**Background**

An early-years education brand wants a programmable floor robot, made for it under contract and sold to nurseries and parents. Children of three to five key in a route and watch the robot drive it on a grid mat. The brand supplies the character: a sitting green frog with a white throat and large eyes. It is a mid-priced product and cost matters, but it must outlast several classes of children.

**Goals**

- Seven keys on top: forward, back, turn left, turn right, pause, clear and go. Programs hold up to 40 commands.
- One command drives 150 mm, the pitch of the brand's mats, or turns 90° on the spot. Aim for 3 mm and 2° per command.
- A 150 mm step takes no more than 2.5 s.
- 1.5 hours of use per charge, at 3.7 V nominal and 1 W on average.
- Full recharge within 3 hours from a 500 mA USB port, with the type B lead that the brand already packs. The socket's shell is 12 × 11 mm.
- Sounds and beeps, with separate power and sound switches for the adult.

**Constraints**

- 20,000 a year.
- At most 160 mm long, 140 mm wide and 110 mm high; at most 300 g.
- Indoor floors and tables with fluff and dust; mat edges up to 1 mm high.
- A finger presses any key with 30 N. A leaning hand puts 50 N on the head or the back. Neither may do damage.
- Children will push the robot along by hand, also while pressing down on it. The drive must survive that.
- Toy safety to EN 71-1 and EN IEC 62115 for children from three: no loose small parts, and a battery reached only with a tool, whose fastener stays with the toy.

## Design

**What a mat and a three-year-old ask**

Distances are measured ahead of the wheel axle. The hard cases are these:

- **Mat edge.** At the 300 g limit a front support with 38% of the weight carries 1.1 N. A 10 mm ball needs 0.75 of its load to climb 1 mm, so 0.84 N, or 8.4 mN·m at each 40 mm wheel.
- **Pushing while pressing.** With 50 N over the axle, each tyre grips with about 25 × 0.6 = 15 N. That drives 0.30 N·m back into the gears.
- **Heading.** An error of 2° puts the next step 5 mm off line, so both wheels must be measured.

**Choices that set the layout**

| Question | Chosen | Alternative | Why it loses |
|---|---|---|---|
| Front support | captive ball, 63 mm ahead | swivel castor | its trail swings round after every turn and pushes the heading off |
| Motor place | 4 mm ahead of the axle | two gear centres (23 mm) further ahead | tyre share falls from about 62% to 56%; the grip needed at a mat edge rises from 0.46 to 0.59 |
| Distance | count pulses | time the motors | from 4.2 to 3.5 V the speed falls by 17%, or 25 mm a step |
| Supply | lithium pouch cell, 11 g | three AA NiMH cells, about 81 g | the total becomes 320 g |
| Keys | rigid caps on long stems | one silicone mat | the back lies 71 to 84 mm up, over a flat board at 54; a mat would still need caps and stems |
| Body | one green hood on a white base | left and right halves | the seam would cut through three keys |

The tyre shares are estimates, to be weighed.

**Two drives back to back**

The wheels stand 72 mm apart. Two flat motors, 24.4 mm across and 12.3 mm long, fit back to back between the gear cases. Four stages of 10 to 36 teeth give 3.6⁴ = 168. At 6,000 rpm the wheel turns at 36 rpm, which is 76 mm/s on the stretched tyre.

Each drive is rated at 20 mN·m at the wheel and limited by current to 60. The mat edge needs 8.4.

Six vanes on the first gear pass a light barrier: 6 × 46.7 = 280 pulses a wheel turn, or 0.46 mm each. One pulse at one wheel is 0.36° of heading. The same vanes on the wheel shaft would give 21 mm a pulse.

The 3 mm steel wheel shaft runs in plain bores of 3.1. With 25 N on a wheel, 4.5 mm outside the middle of the outer bearing, it bends at 112 N·mm / 2.65 mm³ = 42 MPa.

**Letting a child push it**

The output gear has a pitch radius of 9 mm, so 0.30 N·m means 33 N on a tooth. With a face of 2.4 mm, module 0.5 and a form factor of about 0.3, that is 93 MPa, more than acetal bears. So the wheel isn't fixed to its shaft. Two leaves in the wheel press pawls into a star of 32 notches on the shaft, and click over at an estimated 0.07 N·m. The tooth then sees 7.8 N and 22 MPa. The margin over the 60 mN·m current limit is narrow, and must be measured.

**Keys that stop before the switch does**

The switch makes at 0.7 mm and bottoms at 1.3. The stem's shoulder lands on a frame at 1.0. Four arm ends of 0.6 × 1.1 mm carry 30 N at 11 MPa. Feet beside each switch pass the load to the key board. Taken as a beam between its screws, with the go key pressed, it bends at 284 N·mm / 22.6 mm³ = 13 MPa. A hidden flange keeps each cap in.

**Hands on head and back**

The eye piece hangs on three screws. A hand on one eye puts about 27 N on the front screw; over 5 mm of thread, 35 mm², that is 0.8 MPa in the ABS. Under the back, a rib of the shell stands 0.2 to 0.3 mm above each gear case and lands on it when the shell gives. Ribs in the cheeks reach behind the throat's edge, so a squeeze can't push it in.

**Underneath: socket, cell and ball**

The upright USB socket is 16.4 mm high and puts the main board 21.4 mm above the floor. The cell, 12 mm high, lies under it in a walled bay. The socket faces down, so the frog can't drive while it charges. The door hooks in at one end and has a waisted captive screw in a brass insert. The ball goes in from inside; its opening is 9.4 mm, so the 10 mm ball can't fall out. Its collar clears the floor by 2.4 mm.

**Pieces and how they are made**

At 20,000 a year moulds pay for nearly every plastic piece.

| Piece | Material | Process, and what it asks |
|---|---|---|
| Shell, eyes, keys | ABS | injection moulded; key walls and ribs follow the vertical draw |
| Base with throat, door | ABS | injection moulded; the parting climbs along the throat's edge |
| Key frame, speaker clamp | ABS | injection moulded |
| Gear cases and lids | ABS | injection moulded, with mirrored moulds for left and right |
| Gears, pinions, encoder discs, wheels, caster cap | acetal | injection moulded; both sides share gears, discs and wheels |
| Clutch stars | PA6 | injection moulded; a second plastic against the acetal pawls |
| Tyres | natural rubber | pressed; a groove grips the wheel's ridge |
| Wheel shafts | C10C steel | cold-headed, knurled, nickel plated |
| Main, key, switch and encoder boards | FR4 | etched and drilled |
| Foam pads | foam | die cut |

Bought: motors, light barriers, needle rollers as gear pins, ball, 500 mAh cell, 23 mm speaker, socket, switches, connectors, capacitors, door insert and screws.

**Leads**

No lead crosses a turning joint. Each drive has a two-core motor lead and a three-core encoder lead. An eight-way ribbon, 160 mm long, joins the key board to the main board and lets the shell lie beside the open base.

**Assembly and service**

1. Stack each gear train on its lid, close the case, then press on the tyred wheel with its star.
2. Fit ball, cap and speaker into the base, then the boards, then both drives.
3. Fit eyes, keys, frame and key board into the upturned shell.
4. Plug in the leads, test with the case open, close it with six screws from below.
5. Fit the cell and its door last. The cell can be changed without opening the body.

**Check against the brief**

| Target | Verdict |
|---|---|
| Seven keys, two switches | met |
| 40 commands, sounds | to be tested with the firmware |
| 3 mm and 2° per command | to be tested; the count resolves 0.46 mm and 0.36°, but can't see tyre slip |
| Step within 2.5 s | to be tested; 2.0 s at 3.7 V and 2.1 s at 3.5 V, before load and starting |
| 1.5 h at 1 W | met by calculation with a new cell: 3.7 V × 0.5 Ah = 1.85 Wh, 1.85 h; worn below 81% of its capacity it misses, and must be changed by then |
| Recharge within 3 h at 500 mA | to be tested; estimated 2.5 h at 0.26 A |
| Type B lead | met: type B socket with the 12 × 11 mm shell |
| Size | met: 141 × 123 × 97 mm, of 160 × 140 × 110 allowed |
| 300 g | about 250 g estimated, to be weighed |
| 1 mm mat edge | to be tested; torque suffices, grip of 0.46 is needed |
| Fluff and dust | closed gear cases; to be tested |
| 30 N on keys, 50 N on head and back | not met on the head, where 11 N on the eyes or 3 N on the snout tips the frog, nor on pause and clear, where 5 N does, nor on the outer tips of the turn keys, where 9 N does; the rest to be tested |
| Pushing by hand | to be tested with the clutch |
| EN 71-1, EN IEC 62115 | to be tested; the cell's door opens only with a screwdriver and keeps its screw, whose 2 mm thread can't slip through the 1.7 mm hole |
| Outlasting several classes | not shown; the hours of motors, gears and clutch and the strokes of the keys must be worked out, then run on test |
| Cost | not costed; moulds, bought parts and assembly must be priced before release |

One hazard and one question to the brand remain open. The eyes stand 9 mm ahead of the ball, so a hand on them tips the frog onto its forefeet above about 2.5 N × 39 / 9 = 11 N. On the snout, 95 mm ahead of the axle, 2.5 N × 39 / 32 = 3 N is enough. A child leaning on either can fall. Measured across the frog, pause and clear lie 10.7 mm outside the line from ball to tyre, and the centre of mass 22.3 mm inside it, so a finger there tips the frog onto one forefoot above about 2.5 N × 22.3 / 10.7 = 5 N. The outer tips of the left and right keys lie about 6 mm outside that line, so 2.5 N × 22.3 / 6 = 9 N is enough there. Before release two balls must replace the one, set apart and as far ahead as a hand can press on the snout, so that a hand on eyes or snout, or a finger on pause, clear or a turn key, presses between wheels and balls. The throat ends short of there and must come forward at the floor to hold them; their exact place has to be worked out, and on an uneven mat a tyre may lose some grip. The model doesn't have these changes yet: it still has the one ball and the shorter throat. The snout reaches 105 mm ahead of the turning point, so a frog centred by its axle overhangs the next square by 30 mm. The brand has yet to say whether its mats allow that.

design.py (build123d, millimetres) builds the pieces and their assembly, and ends with product, the parts list, where each made piece names the folder of its shop programs. Its other words: bodies: what moves as one, the first standing still; joins: how the copies of a body hold; joints: a tree, each at 0 in the pose drawn; stops: copies that meet at the end of a range; couples: gears, screws, belts and cables; rolls: how it runs on the floor; cables: drawn only; order: each copy with the way it comes from, and how far; show: about six seconds of the product at work; along: threaded on before the wire is fixed; yearly: how many are made in a year; spec: the ratings, loads, sizes and flows of such a product; turn: leaves its place by turning; drives: what moves each axis. Part 1 of 2:

FILE: design.py
import functools
import math

from build123d import *

# The frog looks toward -x, its right side is +y, and the wheel axle lies over the origin.

# Mouldings
FLOOR, FLOOR_T = 5, 2  # underside of base and shell; the base's thickness
DECK = FLOOR + FLOOR_T
WALL, LIMB_WALL, JAW_WALL, EYE_WALL = 2, 1.7, 1.6, 1.6
DRAFT, PIN_DRAFT, GUSSET_T = 1, 0.6, 1.3
RIM_GAP, SEAM_GAP, BLEND, BROW_BLEND = 0.2, 0.25, 1.1, 2
BOSS, PILOT, CLEAR, RIB, LEAD_IN, SMALL_LEAD_IN = 4.4, 1.8, 2.4, 1.1, 0.3, 0.2  # for K22 thread-forming screws
SCREW_D, SCREW_PITCH, SHORT_SCREW, LONG_SCREW = 2.2, 0.98, 7, 14  # flat-ended, 5 mm or more in each boss

# Skin: each body is spanned by control polygons, the trunk and throat by half widths at stations from front to back
TRUNK_STATIONS = (0, 0.035, 0.15, 0.32, 0.5, 0.68, 0.85, 0.965, 1)
THROAT_STATIONS, THROAT_BACK = (0, 0.07, 0.26, 0.5, 0.72, 1), -44
TRUNK = [  # z, snout, rump, and the half width at each station
    (3, -105.9, 37.5, 9.3, 25, 35.7, 33.4, 46.5, 46, 37.6, 22.8, 8.1),
    (16, -105.6, 34.8, 9.2, 24.7, 35.3, 33.8, 44.5, 44, 37.5, 24.4, 10),
    (36, -105.2, 29.3, 8.9, 24.2, 34.7, 34.3, 40, 40.7, 36, 25.3, 11),
    (56, -104.8, 15.7, 8.6, 23, 33.6, 34.6, 36.2, 35.9, 31.6, 22.6, 10),
    (72, -104.6, -6.6, 7.6, 19.9, 29.2, 31.1, 30.4, 28.6, 24.3, 15.8, 7.3),
    (82, -91.7, -28.5, 5.4, 12.8, 17.7, 19, 17.9, 16.2, 12.7, 9, 4.1),
    (84.8, -74.7, -48.1, 2.4, 4.8, 6.4, 7.2, 7, 6.2, 4.7, 3.3, 1.9),
]
TRUNK_CROWN = (-61.6, 0, 84.8)
THROAT = [  # z, front, and the half width at each station; the first rows roll it into the belly
    (4.7, -70.7, 7.1, 10.3, 16.8, 29, 41.5, 41.5),
    (5.1, -77.2, 8.1, 13.6, 21.3, 31.6, 38.8, 38.8),
    (9, -80.3, 8.2, 14.3, 22.5, 31.9, 37.2, 37.2),
    (16, -84.9, 8.4, 15.5, 23.8, 33, 36.6, 36.6),
    (28, -88.9, 7.9, 16.3, 25.1, 32.9, 36.4, 36.4),
    (42, -96.4, 8.3, 16.4, 26.6, 31.2, 36.7, 36.7),
    (56, -101.9, 7.9, 17.2, 31, 33, 36.8, 36.8),
    (68, -105.3, 7, 18.7, 34.5, 35.8, 37.4, 37.4),
]
HAUNCH = [  # right hind leg with its foot: z, and the control polygon of that level
    (3, [(24.9, 11.9), (36.4, 31.2), (28.4, 47.6), (4.3, 57), (-13, 58.6), (-22.1, 58.3), (-28.7, 63), (-33.4, 59.5), (-35.9, 51.5), (-34.4, 42.9), (-27.1, 27.9), (0.3, 11.8)]),
    (8.5, [(24.2, 12), (34.9, 31), (27.2, 47.5), (3.9, 56.9), (-13, 58.4), (-22, 58.1), (-28.6, 62.7), (-33.1, 59.5), (-35.7, 51.6), (-34.2, 43), (-27, 28.1), (0.1, 12.2)]),
    (12.8, [(23.3, 12.3), (33.5, 31), (26.1, 47.4), (3.8, 56.8), (-12.6, 57.9), (-21.1, 56.3), (-27.9, 60.2), (-33, 58.4), (-35.6, 51.5), (-33.8, 43), (-26.5, 28.3), (-0.1, 12.4)]),
    (13.8, [(23.1, 12.4), (33.1, 31), (25.8, 47.3), (4.3, 56.5), (-10.4, 57.8), (-17.9, 55.5), (-22.7, 55.5), (-26.1, 53.8), (-27.7, 49.3), (-27.4, 42.4), (-22.3, 28.4), (0, 12.5)]),
    (15.5, [(22.8, 12.5), (32.6, 30.9), (25.4, 47.3), (4.8, 56.1), (-8.2, 57.7), (-15.1, 56.7), (-18.5, 53.8), (-20.4, 51), (-20.9, 47.7), (-21.7, 42), (-18.3, 28.5), (0.1, 12.6)]),
    (22, [(21.5, 12.9), (30.5, 30.8), (24, 46.7), (5.1, 55), (-7.1, 56.7), (-14.2, 56.5), (-18.2, 54.3), (-20.6, 50.9), (-21.5, 46.9), (-21.8, 41.2), (-17.6, 28.3), (-0.2, 13.1)]),
    (32, [(18.6, 14.1), (26.4, 30.6), (20.9, 44.9), (5.3, 52.7), (-5.3, 54.4), (-12.1, 54.3), (-16.2, 52.3), (-18.6, 48.9), (-19.5, 44.7), (-19.6, 39.5), (-15.8, 28), (-0.6, 14.1)]),
    (42, [(13.3, 18.4), (18.3, 29.7), (15, 39.4), (4.8, 45.2), (-2.4, 46.6), (-7.3, 46.6), (-10.5, 45), (-12.1, 42.3), (-12.5, 39.2), (-12.5, 35.1), (-10.2, 27.1), (0.1, 18.2)]),
    (44.8, [(7.7, 23.7), (9.6, 28.7), (8.3, 32.9), (4.1, 35.6), (1.1, 36.3), (-1.1, 36.4), (-2.5, 35.6), (-3.1, 34.4), (-3.3, 33), (-3.4, 31.2), (-2.4, 27.6), (2.1, 23.6)]),
]
HAUNCH_CROWN = (4, 28, 44.8)
EYE = [  # right eye: z, and the control polygon of that level
    (69, [(-79.3, 15.9), (-75, 22.4), (-64.7, 21), (-57.2, 12.8), (-56.1, 0), (-62.5, -6.4), (-73.4, -5.6), (-78.7, 2)]),
    (80, [(-78.8, 15.5), (-75.2, 21.1), (-66.8, 19.8), (-60.5, 12.2), (-59.3, 0.6), (-64.3, -5), (-73.6, -4), (-78.2, 2.7)]),
    (89.5, [(-78.2, 14.7), (-75.3, 19.6), (-68.6, 18.3), (-63.8, 11.7), (-62.4, 1.4), (-66, -3.4), (-73.8, -2.2), (-77.7, 3.8)]),
    (95, [(-76.7, 13), (-74.6, 16.6), (-70.2, 15.6), (-67.4, 10.8), (-66.3, 3.7), (-68.2, 0.5), (-73.4, 1.5), (-76.3, 5.8)]),
    (96.3, [(-74.1, 11.2), (-73.2, 12.6), (-71.6, 12.1), (-70.6, 10.1), (-70.1, 7.2), (-70.7, 6.1), (-72.6, 6.6), (-73.8, 8.2)]),
]
EYE_CROWN = (-72.3, 10, 96.3)
FORELEG = [  # right foreleg, shoulder to fingers: inner and outer foot of each arch, its top, and its bow forward
    ((-51, 26), (-35, 26), 26, 0),
    ((-53.4, 32.2), (-33.2, 38.8), 28.3, -0.1),
    ((-54.4, 38.1), (-39.3, 50.3), 26.4, 0.5),
    ((-56.4, 40.1), (-50.3, 53.9), 20.5, 1.1),
    ((-60.7, 41.6), (-58.5, 56), 13.6, 0.3),
    ((-68.5, 46.6), (-67.2, 57.6), 12.1, -0.5),
    ((-72.2, 43.5), (-72, 61.5), 13.1, 1.3),
    ((-75.6, 44.8), (-75, 60), 12.8, 2.6),
]
FORELEG_TIP = (-78.2, 52.1, 1)
ARCH = [(-0.025, -3, 0), (0, 5, 0), (0.05, 5, 0.66), (0.3, 5, 1), (0.7, 5, 1), (0.95, 5, 0.66), (1, 5, 0), (1.025, -3, 0)]  # share of the width, z, share of the height
FINGER_CLEFTS = [(-77.2, 55.3, -12, 2.2), (-77.3, 49.4, 8, 2.2)]  # x, y, direction, depth
TOE_CLEFTS = [(-34.2, 55.2, -16, 2.5), (-35, 47.9, 0, 1.5)]
SEAM = [(-56.1, 8), (-56.3, 20), (-56.5, 30), (-57, 37), (-58.5, 43), (-61.8, 48.4), (-67.7, 53), (-74.3, 55.5), (-80.7, 57.9), (-87.5, 61), (-95.5, 64.7), (-101, 66.3), (-109, 66.8)]  # x, z of the edge between green and white
SEAM_HALF, SNOUT_CLEAR = 38.4, -130
LIP_Z, SMILE_R, SMILE_BACK = 62.3, 130, -88  # the lower lip sags, and leaves the mouth open
SEAM_RIBS = [(-62, 33.6, 43.5), (-68, 32.6, 48.5), (-75, 31.3, 51.5), (-83, 30, 54.5)]  # x, y, z of the outer tip of the shell's ribs, which reach down behind the throat's edge
SEAM_RIB_W, SEAM_RIB_T, SEAM_RIB_LEAD_IN = 6, 1, 1.8
THROAT_RIB_X, THROAT_RIB = -59.3, [(24, DECK - 0.5), (37, DECK - 0.5), (37, 40), (31, 40)]  # y, z of the buttress behind the throat's upright edge

# Base
CASE_SCREWS = [(-57, 48.2, 14.6, 70), (-15.3, 51.5, 26.5, 90), (25.2, 32, 23, 0)]  # x, y
WELL_D, WELL_DEPTH, WELL_WALL = 5, 2, 1.6
WELL_TOP = FLOOR + WELL_DEPTH + WELL_WALL
RIBS = [(-49.7, 31.3, 20, 90, 10), (-52.1, 43.5, 7.6, 135, 6.5), (-51, 24.5, 3, 0, 9), (-53.4, 32.6, 8, 0, 10), (5, 45, 28, 0, 2.5)]  # x, y, length, direction, height
SLOT_L, SLOT_W, SLOT_Y = 31, 12, 36.5
USB_AT, USB_OPENING, USB_SHELL = (-25, -6), (13.5, 12), (12, 11, 16.4)
SWITCHES_AT, SWITCH_RECESS, SWITCH_SLOT, SWITCH_TRAVEL = [(-3.3, -2), (9.7, -2)], (10, 7.5, 1), (5.6, 3.4), 2
SWITCH_PAD = DECK + 0.7
GATE_MARK = (-53.8, 4, 0.3)  # x, diameter, depth
BALL_X, BALL_D, BALL_PLAY, COLLAR_D, COLLAR_Z = -63, 10, 0.2, 13.2, 2.4
DOOR_AT, DOOR_L, DOOR_W, DOOR_T, DOOR_GAP = (-42.3, 3.5), 50.2, 13.4, 1.5, 0.15
EAR_Y, EAR_D, EAR_TOP, EAR_WELL = -26, 8.2, 8.4, 2
DOOR_BOSS_D, DOOR_WEB, INSERT_Z = 4.6, 1, 10.6  # the undone thread draws back into the hollow boss
TAB_W, TAB_L, TONGUE_L, TONGUE_T = 7, 1.6, 1.6, 1.2  # the tongue hooks over the floor
INSERT_D, INSERT_L = 3, 4  # heat-set insert M2
DOOR_SCREW_L, WAIST, DOOR_HOLE = 6, (1.5, 3.5), 1.7  # the M2 thread is screwed through the door's hole, which then keeps the screw by its waist
CELL, CELL_AT = (11, 42, 12), (DOOR_AT[0] - 0.5, 5.8)  # pouch cell 111240, and 2 for its protection board; its lead lies along its rear side
BAY_AT, CELL_ROOM, BAY_WALL = (DOOR_AT[0], 3.2), (12.5, 49.4), 1.4
PARTITION_Y, PARTITION_Z, PARTITION_T = -15.8, 13, 0.9  # between cell and plug; the lead passes under it
CELL_Z = FLOOR + DOOR_T
PAD, PAD_CORNER, PAD_SQUEEZE = (10, 20, 2), 2, 0.7  # soft foam, on the cell and under the speaker
BAY_TOP, BAY_ROOF = CELL_Z + CELL[2] + PAD[2] - PAD_SQUEEZE, 1.2
CELL_SOCKET, CELL_WINDOW = (DOOR_AT[0], -18.9, 0, 3), (8.5, 4.8)  # it hangs from the main board, through the bay's roof

# Caster cap and speaker
CAP_Z, CAP_T, CAP_EAR_T, CAP_SCREW_Y = 11.8, 1.5, 2.6, 17
SPEAKER_X, SPEAKER_D, SPEAKER_H, SPEAKER_RING, SPEAKER_LEAD = -66, 23, 4.5, 25.8, -35
SPEAKER_Z = CAP_Z + CAP_T + PAD[2] - PAD_SQUEEZE
CLAMP_Z, CLAMP_T, CLAMP_BORE = SPEAKER_Z + SPEAKER_H, 1.5, 20

# Keys
KEY_PROUD, KEY_EDGE, KEY_WALL, KEY_GAP, KEY_FLANGE, KEY_FLANGE_T, KEY_TRAVEL = 2, 0.5, 1.3, 0.3, 1.3, 1.2, 1
KEY_SEAT, KEY_CORNER = WALL + 0.5, 1  # a key stands on its switch with its flange clear of the shell
ARROW_STEM, NECK_W, TAIL_W = 6, 4.5, 4
KEYS = {  # stem x, y, height of the back there, direction; an arrow's length, barb and half width, or an oval's half axes
    "Forward key": (-44, 0, 84, 180, (15.3, 4.3, 10)),
    "Back key": (-7, 0, 71, 0, (15.4, 5.4, 10)),
    "Left key": (-25.2, -20.5, 74, -90, (13.4, 4.1, 9.4)),
    "Right key": (-25.2, 20.5, 74, 90, (13.4, 4.1, 9.4)),
    "Go key": (-25.4, 0, 79, 0, (6.3, 6.7)),
    "Pause key": (-45.8, -20.5, 78, 25, (6.5, 5.2)),
    "Clear key": (-45.8, 20.5, 78, -25, (6.5, 5.2)),
}
STEM_W, STEM_T, STEM_TIP, GUIDE_BORE, GUIDE_D = 5.2, 1.1, 3.2, 5.6, 8.2  # the stems are crosses
GUIDE_BELOW, SIDE_GUIDE_BELOW = 8.5, 10  # how far under the back a guide ends, in the middle and on the steep sides
BOARD_T, BOARD_HOLE = 1.6, 2.4
KEY_BOARD_Z, TACT_W, TACT_BODY, TACT_H, TACT_TRAVEL, PLUNGER_D = 52.5, 6, 3.5, 5, 1.3, 3.4  # soft tactile switch 6 x 6 x 5
KEY_TOP = KEY_BOARD_Z + BOARD_T
STEM_Z = KEY_TOP + TACT_H
FRAME_Z, FRAME_T, FRAME_HOLE, FRAME_FOOT = KEY_TOP + TACT_BODY + 0.3, 1.5, 4, 5  # a stem's shoulder lands round the hole, and feet take the load past the switch
KEY_BOSS_Z = FRAME_Z + FRAME_T + 1.5
KEY_DECK = [(-1, 10), (-7, 19), (-19, 26.5), (-52, 26.5), (-58, 16)]  # half the outline of key board and frame
KEY_SCREWS = [(-11, 14.5, 68), (-53, 11.5, 79)]  # x, y, top of the pilot hole
EYE_Z, EYE_EAR_T, EYE_EAR_W, EYE_EAR_L, EYE_GUSSET, EYE_GAP = EYE[0][0], 2, 8.2, 7.5, 7, 0.2
EYE_SCREWS = [(-58.5, 20.5, 76.5, 225), (-58.5, -20.5, 76.5, 135), (-84, 0, 80, 0)]  # x, y, top of the pilot hole, direction to the ear's root

# Drives. Their pieces are drawn with X forward, Y up and Z outward from the middle of the frog
WHEEL_D, TYRE_W, WHEEL_Z, RIM_D, RIDGE, TYRE_STRETCH = 40, 9, 36, 33, (0.7, 2), 0.025
TYRE_ROOM = (42.8, 11.2, 2.4)  # kept free in the shell: diameter, width, radius at the shoulders
MODULE, PINION_TEETH, WHEEL_TEETH, SHIFT, BACKLASH = 0.5, 10, 36, 0.35, 0.09
STAGE, CENTRES, STAGE_ANGLES = WHEEL_TEETH / PINION_TEETH, MODULE * (PINION_TEETH + WHEEL_TEETH) / 2, (8, 32, 120, 188)
AXES = [(0, WHEEL_D / 2)]  # wheel shaft, third, second and first gear, motor
for stage_angle in STAGE_ANGLES:
    AXES.append((AXES[-1][0] + CENTRES * math.cos(math.radians(stage_angle)), AXES[-1][1] + CENTRES * math.sin(math.radians(stage_angle))))
FACE, GEAR_STEP, GEAR_L, END_PLAY, PINION_L, PINION_Z = 2.4, 2.9, 5.4, 0.15, 3.6, 16.3
LID_Z, JOINT_Z, CASE_ROOF, CASE_TOP, CASE_R, CASE_WALL = 14.2, 16.2, 28, 29.5, 11.5, 1.4
PLANES = [JOINT_Z + 0.4 + GEAR_STEP * k for k in (3, 2, 1, 0)]  # inner face of each wheel, in the order of AXES
PRESS, SLIP, RUN = 0.02, 0.04, 0.1  # on the diameter: how tight on a knurl, flat or pin, and the play of what locates and of what turns
PIN_D, PIN_L, PIN_Z, PIN_BOSS, GEAR_RECESS = 1.5, 13.8, 15.2, 3.6, (4.2, 1.2)  # the pins are pressed into the lid; the first gear is recessed over its boss
PIN_END_PLAY = 0.3  # in the case's blind holes, over the longest needle roller to DIN 5402-3
PIN_SEAT = PIN_D + RUN  # those holes steady the pins' ends under load; the spigots locate the lid
GEAR_BORE = PIN_D + RUN
SHAFT_D, SHAFT_END_D, SHAFT_Z, SHAFT_TOP, SHAFT_COLLAR, ANVIL_D = 3, 2.6, 16, 43.7, (4, 0.8), 2  # an anvil reaches the shaft through the lid
SHAFT_BORE = SHAFT_D + RUN
GEAR_HUB_D, GEAR_HUB_TOP, NOSE_D, NOSE_TOP, LID_BEARING_TOP = 5.6, 29.1, (8.8, 6.2), 33, 21.5
SHAFT_BOSS = GEAR_HUB_TOP + SHAFT_COLLAR[1] + END_PLAY
# Overload clutch: the wheel is borne by the shaft; its two leaves press into the teeth of a star, and click over them at about 0.07 N m
STAR_R, STAR_TEETH, STAR_DEPTH, STAR_WALL, STAR_RIM, STAR_HUB_D, STAR_Z = 7, 32, 0.55, 1.2, 2.6, 5.4, 39.8
SHAFT_STEP, STAR_TOP = STAR_Z + 0.3, SHAFT_TOP + STAR_WALL  # the star is pressed on until its blind bore meets the shaft's end
WEB, LEAF_Y, LEAF_T, LEAF_H, LEAF_ROOT, LEAF_WINDOW, WHEEL_HUB_D = 1, 7.4, 0.95, 4.3, 0.8, (5.5, 9.9), 6
PAWL_R, PAWL_ANGLE, PAWL_PRESS = 0.35, 35, 0.04
# Encoder: the vanes of a crown on the first gear run through a light barrier, which reaches in through the case's roof
DISC_D, DISC_T, DISC_SEAT, DISC_FLAT, DISC_Z, DISC_TOP = 13, 1, 3.9, 1.65, 22.6, 24.5
VANES, VANE, VANE_R, VANE_TOP = 6, (1, 3), 5.85, 27.3
SENSOR, SENSOR_SLOT, SENSOR_PINS, SENSOR_HOLE = (6.4, 4.2, 5.4), (3, 3.9), (5, 2.5), 0.8  # the slot's width and depth
SENSOR_ANGLE, SENSOR_SCREW_R, SENSOR_LEAD_R, SENSOR_Z = 10, 12.3, 17, 30.3
ENCODER_BOARD, ENCODER_BOARD_T = [(19, 4.5), (1.5, 4.5)], 1  # half the outline, from the first gear's axis
MOTOR_D, MOTOR_L, MOTOR_BUSH, MOTOR_SHAFT, MOTOR_SHAFT_L, MOTOR_FLAT, MOTOR_HOLES, MOTOR_ANGLE = 24.4, 12.3, 6.2, 2, 6, 0.5, 16, 15  # size 300
SENSOR_SCREW = (AXES[3][0] + SENSOR_SCREW_R * math.cos(math.radians(SENSOR_ANGLE)), AXES[3][1] + SENSOR_SCREW_R * math.sin(math.radians(SENSOR_ANGLE)))
LID_SCREWS, SPIGOT_L, LID_EAR_D = [(-10, 29), SENSOR_SCREW, (23, 15.3)], 1, 7  # the first two bosses reach into the lid: the second locates it, the first clocks it in a slot
LID_SLOT = 0.4  # how much longer than wide that slot is; it points at the round seat
LID_SLOT_ANGLE = math.degrees(math.atan2(LID_SCREWS[1][1] - LID_SCREWS[0][1], LID_SCREWS[1][0] - LID_SCREWS[0][0]))
FEET, FOOT_T, FOOT_PEG = [(-16.5, 12, 25.5), (24.8, 19, 35.5)], 2, (-16.5, 12, 19.5, 2)  # X, underside and Z of each foot's screw, and of the peg with its diameter
FOOT_W, FOOT_GUSSET, KEEL = 7.6, 7, (14.5, 9.2)  # X and underside of the keel, by which the case rests on the base
CROSS_RIBS = [(-FEET[0][0], 2 * FEET[0][2], FEET[0][1] - 0.1), (-KEEL[0], 54, KEEL[1]), (-KEEL[0], 26, 14)]  # x, length and top of the base's ribs under the drives
HOLD_DOWN = (-3, 28, 47.7, 14)  # x, y, underside and length of the shell's rib over each drive, which takes a leaning hand

# Main board and switch board
MAIN_BOARD_Z = FLOOR + USB_SHELL[2]
MAIN_BOARD = [(-11, 11.8), (-34, 11.8), (-34, 28.2), (-57.5, 28.2)]  # half the outline; it ends under the front of the motors
MAIN_SCREWS = [(-KEEL[0], 7.5), (-KEEL[0], -7.5), (-54, 24.5), (-54, -24.5)]
USB_LEGS, USB_PINS, USB_HOLES = 12, (2.5, 3.2), (0.92, 2.3)  # pitches; the holes for pins and legs
SWITCH_BODY, SWITCH_LEVER = (10.6, 5.8, 5), (3, 3.5)  # the lever's side and length
SWITCH_PITCH, SWITCH_LEGS, SWITCH_HOLES = 2.5, 10, (1, 1.3)
SWITCH_BOARD_Z, SWITCH_BOARD = SWITCH_PAD + 0.3 + SWITCH_BODY[2], [(16.8, 9), (-10.4, 9), (-10.4, -13), (16.8, -13)]
SWITCH_SCREWS, SWITCH_LEAD_AT = [(SWITCHES_AT[0][0], 5.6), (SWITCHES_AT[1][0], -9.6)], (8, 5)
PLUG_PITCH, PLUG_H, TAIL, WIRE_HOLE = 2, 8, 1.4, 0.8  # JST PH; how far a soldered pin stands out of its board
SOCKETS = {  # x, y, direction, ways; no pin lies over the cell
    "left motor": (-38.6, -24.8, 180, 2), "right motor": (-30.4, 8.3, 180, 2), "speaker": (-46, -24.8, 180, 2),
    "left encoder": (-52.2, -14.6, 90, 3), "right encoder": (-52.2, 14.6, 90, 3), "switches": (-22.3, 8.3, 180, 3), "keys": (-52.2, 0, 90, 8),
}
KEY_SOCKET = (-34.7, 0, 90, 8)

ON_FLOOR = (Align.CENTER, Align.CENTER, Align.MIN)
DRIVE = Plane(origin=(0, 0, 0), x_dir=(-1, 0, 0), z_dir=(0, 1, 0)).location


def blend(points, knots, t):
    """The point at t of the cubic B-spline that these control points span."""
    k = min(max(i for i, knot in enumerate(knots) if knot <= t), len(points) - 1)
    d = list(points[k - 3:k + 1])
    for r in (1, 2, 3):
        for j in range(3, r - 1, -1):
            a = (t - knots[j + k - 3]) / (knots[j + k + 1 - r] - knots[j + k - 3])
            d[j] = tuple(p + (q - p) * a for p, q in zip(d[j - 1], d[j]))
    return d[3]


def cleft(point, clefts, wall):
    """A point of a foot's skin, drawn in where it lies between two toes."""
    x, y, z = point
    for cx, cy, angle, depth in clefts:
        c, s, root = math.cos(math.radians(angle)), math.sin(math.radians(angle)), 0.5 + 0.6 * wall
        along, across = (x - cx) * c + (y - cy) * s, (y - cy) * c - (x - cx) * s
        sunk = depth * math.exp((root - math.hypot(across, root)) / 0.95 - (along / 5.5) ** 2)
        point += Vector(c, s, -0.4 * (max(z + wall - 7, 0) / 5) ** 2) * sunk
    return point


def skin(cage, wall, steps, crown=None, clefts=(), plane=Vector(0, 0, 1)):
    """A smooth solid, lofted over a cage of closed control polygons and set in by wall. steps: points between two corners, and sections between two polygons.
    It begins flat, square to plane, and closes in its crown; without one it ends flat too."""
    cage = cage + [[crown] * len(cage[0])] if crown else cage
    spans, corners = len(cage) - 3, len(cage[0])
    level = lambda v: [blend(column, [0] * 3 + list(range(spans + 1)) + [spans] * 3, v) for column in zip(*cage)]
    at = lambda ring, u: Vector(blend(ring + ring[:3], range(-3, corners + 4), u % corners))
    turns, sections, middle = [k / steps[0] for k in range(corners * steps[0])], [], sum(map(Vector, cage[0]), Vector()) / corners
    counts = [12, *[steps[1]] * (spans - 2), 12]
    for v in [span + k / count for span, count in enumerate(counts) for k in range(count)] + ([] if crown else [spans]):
        ring, above = level(v), level(v + 0.001)
        points = [at(ring, u) for u in turns]
        normals = [(at(ring, u + 0.001) - p).normalized().cross((at(above, u) - p).normalized()).normalized() for u, p in zip(turns, points)]
        if v == 0:
            inward = wall * math.copysign(1, sum(n.dot(middle - p) for n, p in zip(normals, points)))
        if v == 0 or not crown:
            normals = [(n - plane * n.dot(plane)) / max(1 - n.dot(plane) ** 2, 0.2) for n in normals]
        points = [cleft(p + n * inward, clefts, wall) for p, n in zip(points, normals)]
        sections.append(Wire([Edge.make_spline(points, periodic=True, parameters=list(range(len(points) + 1)))]))
    if crown:
        sections.append(Vertex(*cleft(Vector(crown) + sum(normals, Vector()).normalized() * inward, clefts, wall)))
    return Solid.make_loft(sections)


def oval(z, front, back, widths, stations):
    """The control polygon of a level that is symmetric about y = 0."""
    side = [(front + (back - front) * s, w, z) for s, w in zip(stations, widths)]
    ring = [(front, 0, z), *side, (back, 0, z), *((x, -y, z) for x, y, z in reversed(side))]
    return ring[-1:] + ring[:-1]


@functools.cache
def trunk(wall=0.0):
    return skin([oval(z, snout, rump, widths, TRUNK_STATIONS) for z, snout, rump, *widths in TRUNK], wall, (3, 5), TRUNK_CROWN)


@functools.cache
def throat(wall=0.0):
    cage = [oval(z, front, THROAT_BACK, widths, THROAT_STATIONS) for z, front, *widths in THROAT]
    return skin([ring[7:] + ring[:7] for ring in cage], wall, (4, 4))


@functools.cache
def haunch(wall=0.0):
    return skin([[(x, y, z) for x, y in ring[-2:] + ring[:-2]] for z, ring in HAUNCH], wall, (12, 5), HAUNCH_CROWN, TOE_CLEFTS)


@functools.cache
def foreleg(wall=0.0):
    cage = [[(a[0] + (b[0] - a[0]) * t - 4 * bow * t * (1 - t), a[1] + (b[1] - a[1]) * t, z + (top - FLOOR) * h) for t, z, h in ARCH[-1:] + ARCH[:-1]] for a, b, top, bow in FORELEG]
    x0, y0, z0 = FORELEG_TIP
    cage.append([(x0 + 0.05 * (z - z0), (y + y0) / 2, (z + z0) / 2) for _, y, z in cage[-1]])
    return skin(cage, wall, (14, 5), FORELEG_TIP, FINGER_CLEFTS, Vector(0, 1, 0))


@functools.cache
def eye(wall=0.0):
    return skin([[(x, y, z) for x, y in ring[4:] + ring[:4]] for z, ring in EYE], wall, (5, 6), EYE_CROWN)


def pair(shape):
    return [shape, shape.mirror(Plane.XZ)]


def mirrored(shape, plane):
    with BuildPart() as other:
        add(shape)
        mirror(about=plane, mode=Mode.REPLACE)
    return other.part


def both_sides(places):
    return [(x, side * y, *rest) for x, y, *rest in places for side in (1, -1)]


def whole(half):
    return [*half, *((x, -y) for x, y in reversed(half))]


def post(at, d, tip, root, draft=PIN_DRAFT):
    """A boss or core pin along z: d across at its tip, and wider by the draft toward its root."""
    plane = Plane(origin=(at[0], at[1], tip), z_dir=(0, 0, math.copysign(1, root - tip)))
    length = abs(root - tip)
    return Solid.make_cone(d / 2, d / 2 + length * math.tan(math.radians(draft)), length, plane) if draft else Solid.make_cylinder(d / 2, length, plane)


def upright(at):
    return Plane(origin=(at[0], at[1], 0), x_dir=(1, 0, 0), z_dir=(0, -1, 0))


def bore(at, d, mouth, end, lead_in=LEAD_IN, draft=0):
    """A hole along z, with a lead-in at its mouth."""
    way, taper = math.copysign(1, end - mouth), abs(end - mouth) * math.tan(math.radians(draft))
    with BuildPart() as hole:
        with BuildSketch(upright(at)):
            Polygon((0, mouth), (d / 2 + lead_in, mouth), (d / 2, mouth + way * lead_in), (d / 2 - taper, end), (0, end), align=None)
        revolve(axis=Axis((at[0], at[1], 0), (0, 0, 1)))
    return hole.part


def pilot(at, mouth, end):
    return bore(at, PILOT, mouth, end, draft=PIN_DRAFT)


def block(at, size, root, tip, angle=0, radius=0, draft=DRAFT):
    """A rib, pad or pocket along z: of that size at its root, and narrower by the draft toward its tip."""
    with BuildPart() as pad:
        with BuildSketch(Plane(origin=(at[0], at[1], root), x_dir=(1, 0, 0), z_dir=(0, 0, math.copysign(1, tip - root)))):
            turn = angle * math.copysign(1, tip - root)
            RectangleRounded(*size, radius, rotation=turn) if radius else Rectangle(*size, rotation=turn)
        extrude(amount=abs(tip - root), taper=draft)
    return pad.part


def toward(at, distance, angle):
    return (at[0] + distance * math.cos(math.radians(angle)), at[1] + distance * math.sin(math.radians(angle)))


def gusset(at, angle, corners, thickness=GUSSET_T):
    """A rib that stands upright through at, and thins upward by its draft. corners: distance toward angle, and z."""
    reach, heights = max(abs(distance) for distance, _ in corners), [z for _, z in corners]
    with BuildPart() as rib:
        with BuildSketch(Plane(origin=(at[0], at[1], 0), x_dir=(*toward((0, 0), 1, angle), 0), z_dir=(*toward((0, 0), 1, angle - 90), 0))):
            Polygon(*corners, align=None)
        extrude(amount=thickness, both=True)
        add(block(at, (3 * reach, thickness), min(heights), max(heights), angle, draft=PIN_DRAFT), mode=Mode.INTERSECT)
    return rib.part


# ---- Shell, eyes and keys

def bib(gap=0.0):
    """The room that the shell leaves to the throat, less a gap along the seam."""
    line = [(x - gap, z - gap) for x, z in SEAM]
    with BuildPart() as room:
        with BuildSketch(Plane.XZ):
            with BuildLine():
                Spline(*line)
                Polyline(line[-1], (SNOUT_CLEAR, line[-1][1]), (SNOUT_CLEAR, 0), (line[0][0], 0), line[0])
            make_face()
        extrude(amount=SEAM_HALF, both=True)
    return room.part


@functools.cache
def brow(wall=0.0):
    """Both eyes as one body."""
    with BuildPart() as eyes:
        add(pair(eye(wall)))
        fillet([e for e in eyes.edges() if e.bounding_box().size.Y < 0.1], BROW_BLEND + wall)
    return eyes.part


def arrow(length, barb, half, grow, radius):
    """The outline of an arrow about its stem, grown all round."""
    corners = [Vector(u - ARROW_STEM, v) for u, v in [(length, 0), *whole([(barb, half), (barb - 0.2, NECK_W), (0, TAIL_W)])]]
    normals = [(b - a).normalized().rotate(Axis.Z, -90) for a, b in zip(corners, corners[1:] + corners[:1])]
    corners = [p + (m + n) * grow / (1 + m.dot(n)) for p, m, n in zip(corners, normals[-1:] + normals, normals)]
    with BuildSketch() as outline:
        Polygon(*corners, align=None)
        for k, corner in enumerate(corners):
            fillet(outline.vertices().sort_by_distance(corner)[0], 0.3 if k in (2, 5) else radius)
    return outline.sketch


def key_prism(name, grow):
    """A key's outline, grown all round and drawn up through the back with its draft."""
    x, y, z, angle, shape = KEYS[name]
    with BuildPart() as prism:
        for height in (-16, 10):
            more = grow - height * math.tan(math.radians(DRAFT))
            with BuildSketch(Plane(origin=(x, y, z + height), x_dir=(*toward((0, 0), 1, angle), 0), z_dir=(0, 0, 1))):
                if len(shape) == 2:
                    Ellipse(shape[0] + more, shape[1] + more)
                else:
                    add(arrow(*shape, more, max(KEY_CORNER + grow, 0.4)))
        loft(ruled=True)
    return prism.part


@functools.cache
def shell_outside():
    with BuildPart() as outside:
        add([trunk(), *pair(haunch()), *pair(foreleg())])
        split(bisect_by=Plane.XY.offset(FLOOR - 1))
        fillet([e for e in outside.edges() if e.bounding_box().size.Z > 10 and abs(e.center().Y) > 10], BLEND)
        split(bisect_by=Plane.XY.offset(FLOOR))  # the rim ends square, without its small round
    return outside.part


def tyre_room():
    """The arch in which the right tyre turns, open downward."""
    diameter, width, radius = TYRE_ROOM
    with BuildPart() as room:
        with BuildSketch(Plane(origin=(0, WHEEL_Z, WHEEL_D / 2))):
            RectangleRounded(diameter, width, radius)
            split(bisect_by=Plane.YZ)
        revolve(axis=Axis((0, 0, WHEEL_D / 2), (0, -1, 0)), revolution_arc=180)
        add(block((0, WHEEL_Z), (diameter, width), WHEEL_D / 2, DECK, radius=radius, draft=-DRAFT))
    return room.part


def seam_ribs(reach=0):
    """The ribs in the right cheek, running on outward by reach."""
    return [block((x, y + (reach - SEAM_RIB_W) / 2), (SEAM_RIB_T, SEAM_RIB_W + reach), z, TRUNK_CROWN[2], draft=-0.5) for x, y, z in SEAM_RIBS]


def seam_fingers():
    """The lower ends of those ribs, which follow the inside of the throat."""
    with BuildPart() as fingers:
        for rib in seam_ribs():
            add(rib.chamfer(SEAM_RIB_LEAD_IN, None, rib.faces().sort_by(Axis.Z)[0].edges().sort_by(Axis.Y)[-1:]))
        add(throat(JAW_WALL + RIM_GAP), mode=Mode.INTERSECT)
    return fingers.part


@functools.cache
def shell_hollow():
    """All that the core takes out of the shell."""
    top = TRUNK_CROWN[2]
    with BuildPart() as hollow:
        add([trunk(WALL), *pair(haunch(LIMB_WALL)), *pair(foreleg(LIMB_WALL))])
        add(pair(tyre_room()))
        case = [(x, y, end, math.copysign(angle, y)) for x, y, end, angle in both_sides(CASE_SCREWS)]
        bosses = [(x, y, WELL_TOP, end) for x, y, end, _ in case]
        bosses += [(x, y, KEY_BOSS_Z, end) for x, y, end in both_sides(KEY_SCREWS)]
        bosses += [(x, y, EYE_Z + EYE_EAR_T, end) for x, y, end, _ in EYE_SCREWS]
        add([post((x, y), BOSS, tip, min(end + 14, top)) for x, y, tip, end in bosses], mode=Mode.SUBTRACT)
        add([block(toward((x, y), 5, angle), (10, RIB), WELL_TOP + 1, end + 10, angle, draft=-0.5) for x, y, end, angle in case], mode=Mode.SUBTRACT)
        add([block((x, y), (RIB, length), z, top, draft=-0.5) for x, y, z, length in both_sides([HOLD_DOWN])], mode=Mode.SUBTRACT)
        add([copy for rib in seam_ribs(WALL) for copy in pair(rib)], mode=Mode.SUBTRACT)
        add([pilot((x, y), tip, end) for x, y, tip, end in bosses])
        add([bib() - pair(seam_fingers()), brow(-EYE_GAP), *(key_prism(name, KEY_GAP) for name in KEYS)])
    return hollow.part


def make_shell():
    with BuildPart() as shell:
        add(shell_outside())
        add(shell_hollow(), mode=Mode.SUBTRACT)
    return shell.part


def eyes_outside():
    with BuildPart() as outside:
        add(brow())
        with BuildSketch(Plane.XY.offset(EYE_Z)):  # ears
            for x, y, _, angle in EYE_SCREWS:
                with Locations((x, y)):
                    Circle(EYE_EAR_W / 2)
                    Rectangle(EYE_EAR_L, EYE_EAR_W, rotation=angle, align=(Align.MIN, Align.CENTER))
        extrude(amount=EYE_EAR_T)
        for x, y, _, angle in EYE_SCREWS:  # a gusset on each side of the shell's boss
            outline = [(0, EYE_Z + 1), (EYE_EAR_L, EYE_Z + 1), (EYE_EAR_L, EYE_Z + EYE_EAR_T + EYE_GUSSET), (0.1, EYE_Z + EYE_EAR_T + 1)]
            add([gusset(toward((x, y), (EYE_EAR_W - GUSSET_T) / 2 - 0.2, angle + side), angle, outline) for side in (90, -90)])
    return outside.part


def eyes_hollow():
    with BuildPart() as hollow:
        add(brow(EYE_WALL))
        add([post(place, CLEAR, EYE_Z, EYE_Z + EYE_EAR_T, 0) for place in EYE_SCREWS])
    return hollow.part


def make_eyes():
    with BuildPart() as eyes:
        add(eyes_outside())
        add(eyes_hollow(), mode=Mode.SUBTRACT)
    return eyes.part


def key_outside(name):
    """Cap and flange of a key, running on downward."""
    with BuildPart() as flange:
        add(key_prism(name, KEY_FLANGE))
        add(trunk(KEY_SEAT), mode=Mode.INTERSECT)
    with BuildPart() as cap:
        add(key_prism(name, 0))
        add(trunk(-KEY_PROUD), mode=Mode.INTERSECT)
        fillet(cap.faces().filter_by(lambda f: f.normal_at().Z > 0.5).edges(), KEY_EDGE)
        add(flange.part)
    return cap.part


def key_hollow(name):
    """What lies under a key's flange and inside its cap, round the stem."""
    with BuildPart() as hollow:
        add(key_prism(name, -KEY_WALL))
        add(trunk(KEY_WALL - KEY_PROUD), mode=Mode.INTERSECT)
        add(trunk(KEY_SEAT + KEY_FLANGE_T))
    return hollow.part


def key_stem(name):
    """Its tip passes the frame to the switch, and its shoulder ends the stroke."""
    shoulder = FRAME_Z + FRAME_T + KEY_TRAVEL
    with BuildPart() as cross:
        add([block(KEYS[name], (STEM_W, STEM_T), shoulder, KEYS[name][2] + KEY_PROUD + 3, angle, draft=-PIN_DRAFT) for angle in (0, 90)])
        add([block(KEYS[name], (STEM_TIP, STEM_T), shoulder, STEM_Z, angle, draft=PIN_DRAFT) for angle in (0, 90)])
    return cross.part


@functools.cache
def key(name):
    with BuildPart() as stem:
        add(key_stem(name))
        add(trunk(KEY_WALL / 2 - KEY_PROUD), mode=Mode.INTERSECT)
    with BuildPart() as cap:
        add(key_outside(name))
        add(key_hollow(name), mode=Mode.SUBTRACT)
        add(stem.part)
    return cap.part


def make_forward_key():
    return key("Forward key")


def make_back_key():
    return key("Back key")


def make_left_key():
    return key("Left key")


def make_right_key():
    return mirrored(make_left_key(), Plane.XZ)


def make_go_key():
    return key("Go key")


def make_pause_key():
    return key("Pause key")


def make_clear_key():
    return mirrored(make_pause_key(), Plane.XZ)


def make_key_frame():
    ledge, guides = FRAME_Z + FRAME_T, [(x, y, z - (SIDE_GUIDE_BELOW if y else GUIDE_BELOW)) for x, y, z, *_ in KEYS.values()]
    with BuildPart() as frame:
        with BuildSketch(Plane.XY.offset(FRAME_Z)) as outline:
            Polygon(*whole(KEY_DECK), align=None)
            fillet(outline.vertices(), 3)
        extrude(amount=FRAME_T, taper=DRAFT)
        add([post((x, y), GUIDE_D, top, FRAME_Z + 1) for x, y, top in guides])
        add([block((x + side * (TACT_W / 2 + RIB), y), (RIB, FRAME_FOOT), KEY_TOP, FRAME_Z, draft=-PIN_DRAFT) for x, y, *_ in KEYS.values() for side in (1, -1)])
        add([post(place, BOSS + 0.4, tip, FRAME_Z + 1) for place in both_sides(KEY_SCREWS) for tip in (KEY_TOP, KEY_BOSS_Z)])
        add([bore((x, y), GUIDE_BORE + 0.02 * (top - ledge), top, ledge, draft=PIN_DRAFT) for x, y, top in guides], mode=Mode.SUBTRACT)
        add([bore((x, y), FRAME_HOLE, FRAME_Z, ledge) for x, y, *_ in KEYS.values()], mode=Mode.SUBTRACT)
        add([post(place, CLEAR, KEY_TOP, KEY_BOSS_Z) for place in both_sides(KEY_SCREWS)], mode=Mode.SUBTRACT)
    return frame.part


def board(corners, screws, radius, pins=(), thickness=BOARD_T):
    """pins: x, y and diameter of the holes for sockets, switches and sensors."""
    with BuildPart() as laminate:
        with BuildSketch() as outline:
            Polygon(*corners, align=None)
            fillet(outline.vertices(), radius)
            with Locations(*[place[:2] for place in screws]):
                Circle(BOARD_HOLE / 2, mode=Mode.SUBTRACT)
            for x, y, d in pins:
                with Locations((x, y)):
                    Circle(d / 2, mode=Mode.SUBTRACT)
        extrude(amount=thickness)
    return laminate.part


def four_pins(pitches, hole):
    return [(a * pitches[0] / 2, b * pitches[1] / 2, hole) for a, b in ((1, 1), (-1, 1), (-1, -1), (1, -1))]


def usb_pins():
    """x, y and hole of the four contacts, and of the shell's two legs."""
    return four_pins(USB_PINS, USB_HOLES[0]) + [(side * USB_LEGS / 2, 0, USB_HOLES[1]) for side in (1, -1)]


def switch_pins():
    """x, y and hole of the three contacts, and of the frame's two legs."""
    return [(k * SWITCH_PITCH, 0, SWITCH_HOLES[0]) for k in (-1, 0, 1)] + [(side * SWITCH_LEGS / 2, 0, SWITCH_HOLES[1]) for side in (1, -1)]


def sensor_pins():
    return four_pins(SENSOR_PINS, SENSOR_HOLE)


def wire_pins():
    """x, y and hole for the three cores of a lead that is soldered in."""
    return [(0, k * PLUG_PITCH, WIRE_HOLE) for k in (-1, 0, 1)]


def shifted(pins, *places):
    return [(at[0] + x, at[1] + y, hole) for at in places for x, y, hole in pins]


def make_key_board():
    return board(whole(KEY_DECK), both_sides(KEY_SCREWS), 3)


def make_main_board():
    return board(whole(MAIN_BOARD), MAIN_SCREWS, 1.5, shifted(usb_pins(), USB_AT))


def make_switch_board():
    return board(SWITCH_BOARD, SWITCH_SCREWS, 1.5, shifted(switch_pins(), *SWITCHES_AT) + shifted(wire_pins(), SWITCH_LEAD_AT))


def make_encoder_board():
    return board(whole(ENCODER_BOARD), [(SENSOR_SCREW_R, 0)], 1, shifted(sensor_pins(), (VANE_R, 0)) + shifted(wire_pins(), (SENSOR_LEAD_R, 0)), ENCODER_BOARD_T)


# ---- Base, door, caster and speaker

@functools.cache
def jaw_room():
    """The room that the throat may take: inside the seam, and under the smile."""
    with BuildPart() as room:
        add(bib(SEAM_GAP))
        with BuildSketch(Plane.YZ.offset(SMILE_BACK)):
            with Locations((0, LIP_Z + SMILE_R)):
                Circle(SMILE_R)
        extrude(amount=SNOUT_CLEAR, mode=Mode.SUBTRACT)
    return room.part


@functools.cache
def jaw(wall=0.0):
    """The throat as a solid, or the room inside it."""
    with BuildPart() as body:
        add(throat(wall))
        split(bisect_by=Plane.XY.offset(DECK if wall else FLOOR))
        add(jaw_room(), mode=Mode.INTERSECT)
    return body.part


@functools.cache
def base_floor():
    """The floor plate, which follows the inside of the shell's rim."""
    with BuildPart() as room:
        add(trunk(WALL + RIM_GAP))
        split(bisect_by=Plane.YZ.offset(SEAM[0][0] - SEAM_GAP))
        add([*pair(haunch(LIMB_WALL + RIM_GAP)), *pair(foreleg(LIMB_WALL + RIM_GAP))])
        split(bisect_by=Plane.XY.offset(DECK))
    with BuildPart() as plate:
        extrude(room.faces().sort_by(Axis.Z)[0], amount=FLOOR_T)
    return plate.part


def door_outline(grow):
    with BuildSketch() as outline:
        with Locations(DOOR_AT):
            Rectangle(DOOR_W + 2 * grow, DOOR_L + 2 * grow)
        add(ear_outline(grow))
    return outline.sketch


def ear_outline(grow):
    inner = DOOR_AT[1] - DOOR_L / 2 + 0.3
    with BuildSketch() as outline:
        with Locations((DOOR_AT[0], EAR_Y)):
            Circle(EAR_D / 2 + grow)
            Rectangle(EAR_D + 2 * grow, inner - EAR_Y + min(grow, DOOR_GAP), align=(Align.CENTER, Align.MIN))
    return outline.sketch


def collar():
    with BuildPart() as ring:
        add(post((BALL_X, 0), COLLAR_D - 0.2, COLLAR_Z, FLOOR + 1, 3))
        fillet(ring.edges().sort_by(Axis.Z)[0], 0.8)
    return ring.part


def drive_feet():
    return both_sides([(-x, z, y) for x, y, z in FEET])


def cap_screws():
    return both_sides([(SPEAKER_X, CAP_SCREW_Y)])


def throat_rib():
    """The buttress behind the throat's right edge."""
    with BuildPart() as rib:
        add(gusset((THROAT_RIB_X, 0), 90, THROAT_RIB, JAW_WALL + 0.1))
        add(throat(JAW_WALL / 2), mode=Mode.INTERSECT)
    return rib.part

@functools.cache
def base_fittings():
    """Wells, posts and walls that stand on the floor."""
    root, ear = FLOOR + 1, (DOOR_AT[0], EAR_Y)
    peg_x, peg_z, peg_y, peg_d = FOOT_PEG
    with BuildPart() as fittings:
        add([post(place, WELL_D + 2 * WELL_WALL - 0.4, WELL_TOP, root, DRAFT) for place in both_sides(CASE_SCREWS)])
        add([post(place, BOSS + 0.2, MAIN_BOARD_Z, root) for place in MAIN_SCREWS])
        add([post(place, BOSS, SWITCH_BOARD_Z, root) for place in SWITCH_SCREWS])
        add([post((x, y), BOSS, z, root) for x, y, z in drive_feet()])
        add([post(place, BOSS - 1, peg_z - 0.1, root) for place in both_sides([(-peg_x, peg_y)])])
        add([post(place, peg_d - 0.1, peg_z + FOOT_T, root) for place in both_sides([(-peg_x, peg_y)])])
        add([post(place, BOSS, CAP_Z, root) for place in cap_screws()])
        add(post((BALL_X, 0), COLLAR_D, CAP_Z, root))
        add(block(BAY_AT, (CELL_ROOM[0] + 2 * BAY_WALL + 0.8, CELL_ROOM[1] + 2 * BAY_WALL + 0.8), root, BAY_TOP + BAY_ROOF, radius=1.5))
        extrude(Plane.XY.offset(root) * ear_outline(DOOR_GAP + BAY_WALL), amount=EAR_TOP + BAY_WALL - root, taper=DRAFT)
        add(post(ear, DOOR_BOSS_D + 3.2, INSERT_Z + 1, EAR_TOP))
        add(block(toward(ear, 2.2, 90), (2 * INSERT_D + 0.6, 11), EAR_TOP, INSERT_Z + INSERT_L + 1, radius=INSERT_D))
        add([block(place, (SWITCH_RECESS[0] + 2.6, SWITCH_RECESS[1] + 2.6), root, SWITCH_PAD, radius=2) for place in SWITCHES_AT])
        add([block((x, side * y), (length, RIB), DECK + height, root, side * angle, draft=-PIN_DRAFT) for x, y, length, angle, height in RIBS for side in (1, -1)])
        add([block((x, 0), (RIB, length), top, root, draft=-PIN_DRAFT) for x, length, top in CROSS_RIBS])
        add(pair(throat_rib()))
        add(collar())
    return fittings.part


@functools.cache
def base_recesses():
    """What is taken out of the base from below."""
    ear = (DOOR_AT[0], EAR_Y)
    with BuildPart() as recesses:
        add([post(place, WELL_D, FLOOR + WELL_DEPTH, FLOOR, DRAFT) for place in both_sides(CASE_SCREWS)])
        add([post(place, CLEAR + 0.2, WELL_TOP, FLOOR, 0) for place in both_sides(CASE_SCREWS)])
        add(post((GATE_MARK[0], 0), GATE_MARK[1] - 0.6, FLOOR + GATE_MARK[2], FLOOR, 45))
        add([block(place, SWITCH_RECESS[:2], FLOOR, FLOOR + SWITCH_RECESS[2], radius=1.2, draft=20) for place in SWITCHES_AT])
        extrude(Plane.XY.offset(FLOOR) * door_outline(DOOR_GAP), amount=DOOR_T)
        extrude(Plane.XY.offset(FLOOR) * ear_outline(DOOR_GAP), amount=EAR_TOP - FLOOR, taper=PIN_DRAFT)
        add([post(ear, DOOR_BOSS_D + 0.5, INSERT_Z, FLOOR), post(ear, INSERT_D, INSERT_Z + INSERT_L + 1, FLOOR, 0)])
        add(block(BAY_AT, (CELL_ROOM[0] + 0.2, CELL_ROOM[1] + 0.2), FLOOR, BAY_TOP, radius=0.5, draft=PIN_DRAFT))
        add(block((BAY_AT[0], PARTITION_Y), (DOOR_W, PARTITION_T), PARTITION_Z, BAY_TOP, draft=-PIN_DRAFT), mode=Mode.SUBTRACT)
    return recesses.part


@functools.cache
def base_openings():
    """What is taken out of the base from above."""
    root, tab_y = FLOOR + 1, DOOR_AT[1] + DOOR_L / 2
    with BuildPart() as openings:
        add([block((0, side * SLOT_Y), (SLOT_L, SLOT_W), FLOOR, DECK, draft=-5) for side in (1, -1)])
        add([block((0, side * SLOT_Y), (SLOT_L, SLOT_W), FLOOR + 0.5, DECK, draft=-45) for side in (1, -1)])  # room for the tyres
        add(block(USB_AT, USB_OPENING, FLOOR, DECK, draft=-5))
        add([block(place, SWITCH_SLOT, FLOOR, SWITCH_PAD, draft=0) for place in SWITCHES_AT])
        add(block((DOOR_AT[0], tab_y), (TAB_W + 2 * DOOR_GAP, 2 * TAB_L + 0.8), FLOOR, BAY_TOP + BAY_ROOF, draft=-DRAFT))
        add(block(CELL_SOCKET, CELL_WINDOW, BAY_TOP, BAY_TOP + BAY_ROOF, draft=-5))
        add([pilot(place, MAIN_BOARD_Z, DECK + 1) for place in MAIN_SCREWS])
        add([pilot(place, SWITCH_BOARD_Z, DECK - 0.3) for place in SWITCH_SCREWS])
        add([pilot((x, y), z, DECK - 0.7) for x, y, z in drive_feet()])
        add([pilot(place, CAP_Z, root + 0.1) for place in cap_screws()])
        seat = BALL_D / 2 + BALL_PLAY
        with BuildSketch(upright((BALL_X, 0))):
            with BuildLine():
                lip = (math.sqrt(seat ** 2 - (BALL_D / 2 - COLLAR_Z - 0.4) ** 2), COLLAR_Z + 0.4)
                RadiusArc(lip, (seat, BALL_D / 2 - 0.1), -seat)
                Polyline((seat, BALL_D / 2 - 0.1), (seat + 0.1, CAP_Z), (0, CAP_Z), (0, COLLAR_Z), (lip[0], COLLAR_Z), lip)
            make_face()
        revolve(axis=Axis((BALL_X, 0, 0), (0, 0, 1)))
    return openings.part


def make_base():
    with BuildPart() as base:
        add(jaw())
        add(jaw(JAW_WALL), mode=Mode.SUBTRACT)
        add(base_floor())
        add(base_fittings())
        add(base_recesses(), mode=Mode.SUBTRACT)
        add(base_openings(), mode=Mode.SUBTRACT)
    return base.part


def make_door():
    edge, ear = DOOR_AT[1] + DOOR_L / 2, (DOOR_AT[0], EAR_Y)
    hook, top = DECK + 0.1, DECK + 0.1 + TONGUE_T
    with BuildPart() as door:
        extrude(Plane.XY.offset(FLOOR) * door_outline(0), amount=DOOR_T)
        extrude(Plane.XY.offset(FLOOR) * ear_outline(0), amount=EAR_TOP - FLOOR, taper=PIN_DRAFT)
        with BuildSketch(Plane.YZ.offset(DOOR_AT[0])):
            Polygon((edge - 0.6, FLOOR + 0.3), (edge + TAB_L - 0.3, FLOOR + 0.3), (edge + TAB_L - 0.2, hook), (edge + TAB_L + TONGUE_L, hook), (edge + TAB_L + TONGUE_L, top - 0.4), (edge + TAB_L + TONGUE_L - 0.8, top), (edge - 0.2, top), align=None)
        extrude(amount=TAB_W / 2, both=True)
        add(post(ear, DOOR_BOSS_D, INSERT_Z, EAR_TOP))
        add([post(ear, WELL_D, FLOOR + EAR_WELL, FLOOR, DRAFT), post(ear, CLEAR, FLOOR + EAR_WELL + DOOR_WEB, INSERT_Z)], mode=Mode.SUBTRACT)
        add(bore(ear, DOOR_HOLE, FLOOR + EAR_WELL, EAR_TOP, SMALL_LEAD_IN), mode=Mode.SUBTRACT)
    return door.part


def speaker_outline():
    with BuildSketch() as outline:
        with Locations((SPEAKER_X, 0)):
            Circle(SPEAKER_RING / 2)
            SlotCenterToCenter(2 * CAP_SCREW_Y, BOSS + 1.8, rotation=90)
    return outline.sketch


def make_caster_cap():
    top, ball, middle = CAP_Z + CAP_T, (BALL_X, 0), (SPEAKER_X, 0)
    with BuildPart() as cap:
        extrude(Plane.XY.offset(CAP_Z) * speaker_outline(), amount=CAP_EAR_T)
        add(post(middle, SPEAKER_RING - 0.3, CLAMP_Z - 0.2, top, DRAFT))
        add(post(middle, SPEAKER_D + 0.2, top, CLAMP_Z, DRAFT), mode=Mode.SUBTRACT)
        add(block(toward(middle, SPEAKER_D / 2, SPEAKER_LEAD), (4, 3), top, CLAMP_Z, SPEAKER_LEAD, draft=-DRAFT), mode=Mode.SUBTRACT)
        add(post(ball, BALL_D, CAP_Z - 1.5, CAP_Z, 3))
        add(post(ball, BALL_D - 2.4, CAP_Z, CAP_Z - 1.5, 3), mode=Mode.SUBTRACT)
        add(post(ball, 2.6, BALL_D, CAP_Z, 5))
        add([post(place, CLEAR, CAP_Z, CAP_Z + CAP_EAR_T, 0) for place in cap_screws()], mode=Mode.SUBTRACT)
    return cap.part


def make_speaker_clamp():
    with BuildPart() as clamp:
        extrude(Plane.XY.offset(CLAMP_Z) * speaker_outline(), amount=CLAMP_T)
        add([post(place, BOSS + 0.4, CAP_Z + CAP_EAR_T, CLAMP_Z, DRAFT) for place in cap_screws()])
        add(post((SPEAKER_X, 0), CLAMP_BORE, CLAMP_Z, CLAMP_Z + CLAMP_T, 10), mode=Mode.SUBTRACT)
        add([post(place, CLEAR, CAP_Z, CLAMP_Z + CLAMP_T, 0) for place in cap_screws()], mode=Mode.SUBTRACT)
    return clamp.part


def make_foam_pad():
    with BuildPart() as pad:
        with BuildSketch():
            RectangleRounded(*PAD[:2], PAD_CORNER)
        extrude(amount=PAD[2])
    return pad.part


# ---- Drives

def toothed(teeth, shift):
    """The outline of an involute spur gear of 20 degrees, with a tooth on +X."""
    pitch, pressure = MODULE * teeth / 2, math.radians(20)
    base, tip, root = pitch * math.cos(pressure), pitch + MODULE * (1 + shift), pitch - MODULE * (1.25 - shift)
    involute = lambda r: math.sqrt((r / base) ** 2 - 1) - math.acos(base / r)
    half = (MODULE * (math.pi / 2 + 2 * shift * math.tan(pressure)) - BACKLASH / 2) / (2 * pitch) + involute(pitch)
    flank = [(r, math.degrees(half - involute(r))) for r in (base + (tip - base) * (k / 5) ** 2 for k in range(6))]
    with BuildSketch() as outline:
        with BuildLine():
            for k in range(teeth):
                at = lambda r, angle: toward((0, 0), r, 360 * k / teeth + angle)
                foot = 0.35 * flank[0][1] + 0.65 * min(1.5 * flank[0][1], 125 / teeth)
                for way in (-1, 1):
                    Line(at(root, way * foot), at(base, way * flank[0][1]))
                    Spline(*[at(r, way * angle) for r, angle in flank])
                ThreePointArc(at(tip, -flank[-1][1]), at(tip, 0), at(tip, flank[-1][1]))
                ThreePointArc(at(root, foot), at(root, 180 / teeth), at(root, 360 / teeth - foot))
        make_face()
    return outline.sketch


def flatted(d, flat, play=0):
    """A round seat with a flat at that distance from its axis."""
    with BuildSketch() as seat:
        Circle((d + play) / 2)
        split(bisect_by=Plane.YZ.offset(flat + play / 2), keep=Keep.BOTTOM)
    return seat.sketch


def make_pinion():
    with BuildPart() as pinion:
        extrude(toothed(PINION_TEETH, SHIFT), amount=PINION_L)
        extrude(flatted(MOTOR_SHAFT, MOTOR_FLAT, -PRESS), amount=PINION_L, mode=Mode.SUBTRACT)
        chamfer(pinion.faces().sort_by(Axis.Z)[0].inner_wires()[0].edges(), SMALL_LEAD_IN)
    return pinion.part


def gear_blank(length):
    with BuildPart() as gear:
        extrude(toothed(WHEEL_TEETH, -SHIFT), amount=FACE)
        extrude(toothed(PINION_TEETH, SHIFT), amount=length)
    return gear.part


def make_compound_gear():
    with BuildPart() as gear:
        add(gear_blank(GEAR_L))
        add(bore((0, 0), GEAR_BORE, 0, GEAR_L), mode=Mode.SUBTRACT)
    return gear.part


def make_first_gear():
    shoulder, length = DISC_Z - PLANES[3], DISC_TOP - PLANES[3]
    with BuildPart() as gear:
        add(gear_blank(shoulder))
        extrude(Plane.XY.offset(shoulder) * flatted(DISC_SEAT, DISC_FLAT), amount=length - shoulder)
        chamfer(gear.faces().sort_by(Axis.Z)[-1].outer_wire().edges(), SMALL_LEAD_IN)
        add(post((0, 0), GEAR_RECESS[0], GEAR_RECESS[1], 0, 5), mode=Mode.SUBTRACT)
        add(bore((0, 0), GEAR_BORE, GEAR_RECESS[1], length), mode=Mode.SUBTRACT)
    return gear.part


def make_encoder_disc():
    hub = DISC_TOP - DISC_Z
    with BuildPart() as disc:
        Cylinder(DISC_D / 2, DISC_T, align=ON_FLOOR)
        add(post((0, 0), DISC_SEAT + 2, hub, DISC_T, DRAFT))
        add([block(toward((0, 0), VANE_R - 0.05, 360 * k / VANES), VANE, DISC_T, VANE_TOP - DISC_Z, 360 * k / VANES, draft=PIN_DRAFT) for k in range(VANES)])
        extrude(flatted(DISC_SEAT, DISC_FLAT, RUN), amount=hub, mode=Mode.SUBTRACT)
        chamfer(disc.faces().sort_by(Axis.Z)[0].inner_wires()[0].edges(), LEAD_IN)
    return disc.part


def make_output_gear():
    length = GEAR_HUB_TOP - PLANES[0]
    with BuildPart() as gear:
        extrude(toothed(WHEEL_TEETH, -SHIFT), amount=FACE)
        add(post((0, 0), GEAR_HUB_D, length, FACE))
        add(bore((0, 0), SHAFT_D - PRESS, length, 0), mode=Mode.SUBTRACT)
    return gear.part


def shaft_profile():
    """Radius and Z along the wheel shaft; it is knurled under the gear, which is pressed up to the collar, and under the clutch star."""
    r, end, collar_r, collar_top = SHAFT_D / 2, SHAFT_END_D / 2, SHAFT_COLLAR[0] / 2, GEAR_HUB_TOP + SHAFT_COLLAR[1]
    return [(0, SHAFT_Z), (r - 0.2, SHAFT_Z), (r, SHAFT_Z + 0.3), (r, GEAR_HUB_TOP), (collar_r, GEAR_HUB_TOP), (collar_r, collar_top), (r, collar_top),
            (r, SHAFT_STEP - 0.4), (end, SHAFT_STEP), (end, SHAFT_TOP - 0.3), (end - 0.3, SHAFT_TOP), (0, SHAFT_TOP)]


def make_wheel_shaft():
    with BuildPart() as shaft:
        with BuildSketch(Plane.XZ):
            Polygon(*shaft_profile(), align=None)
        revolve(axis=Axis.Z)
    return shaft.part
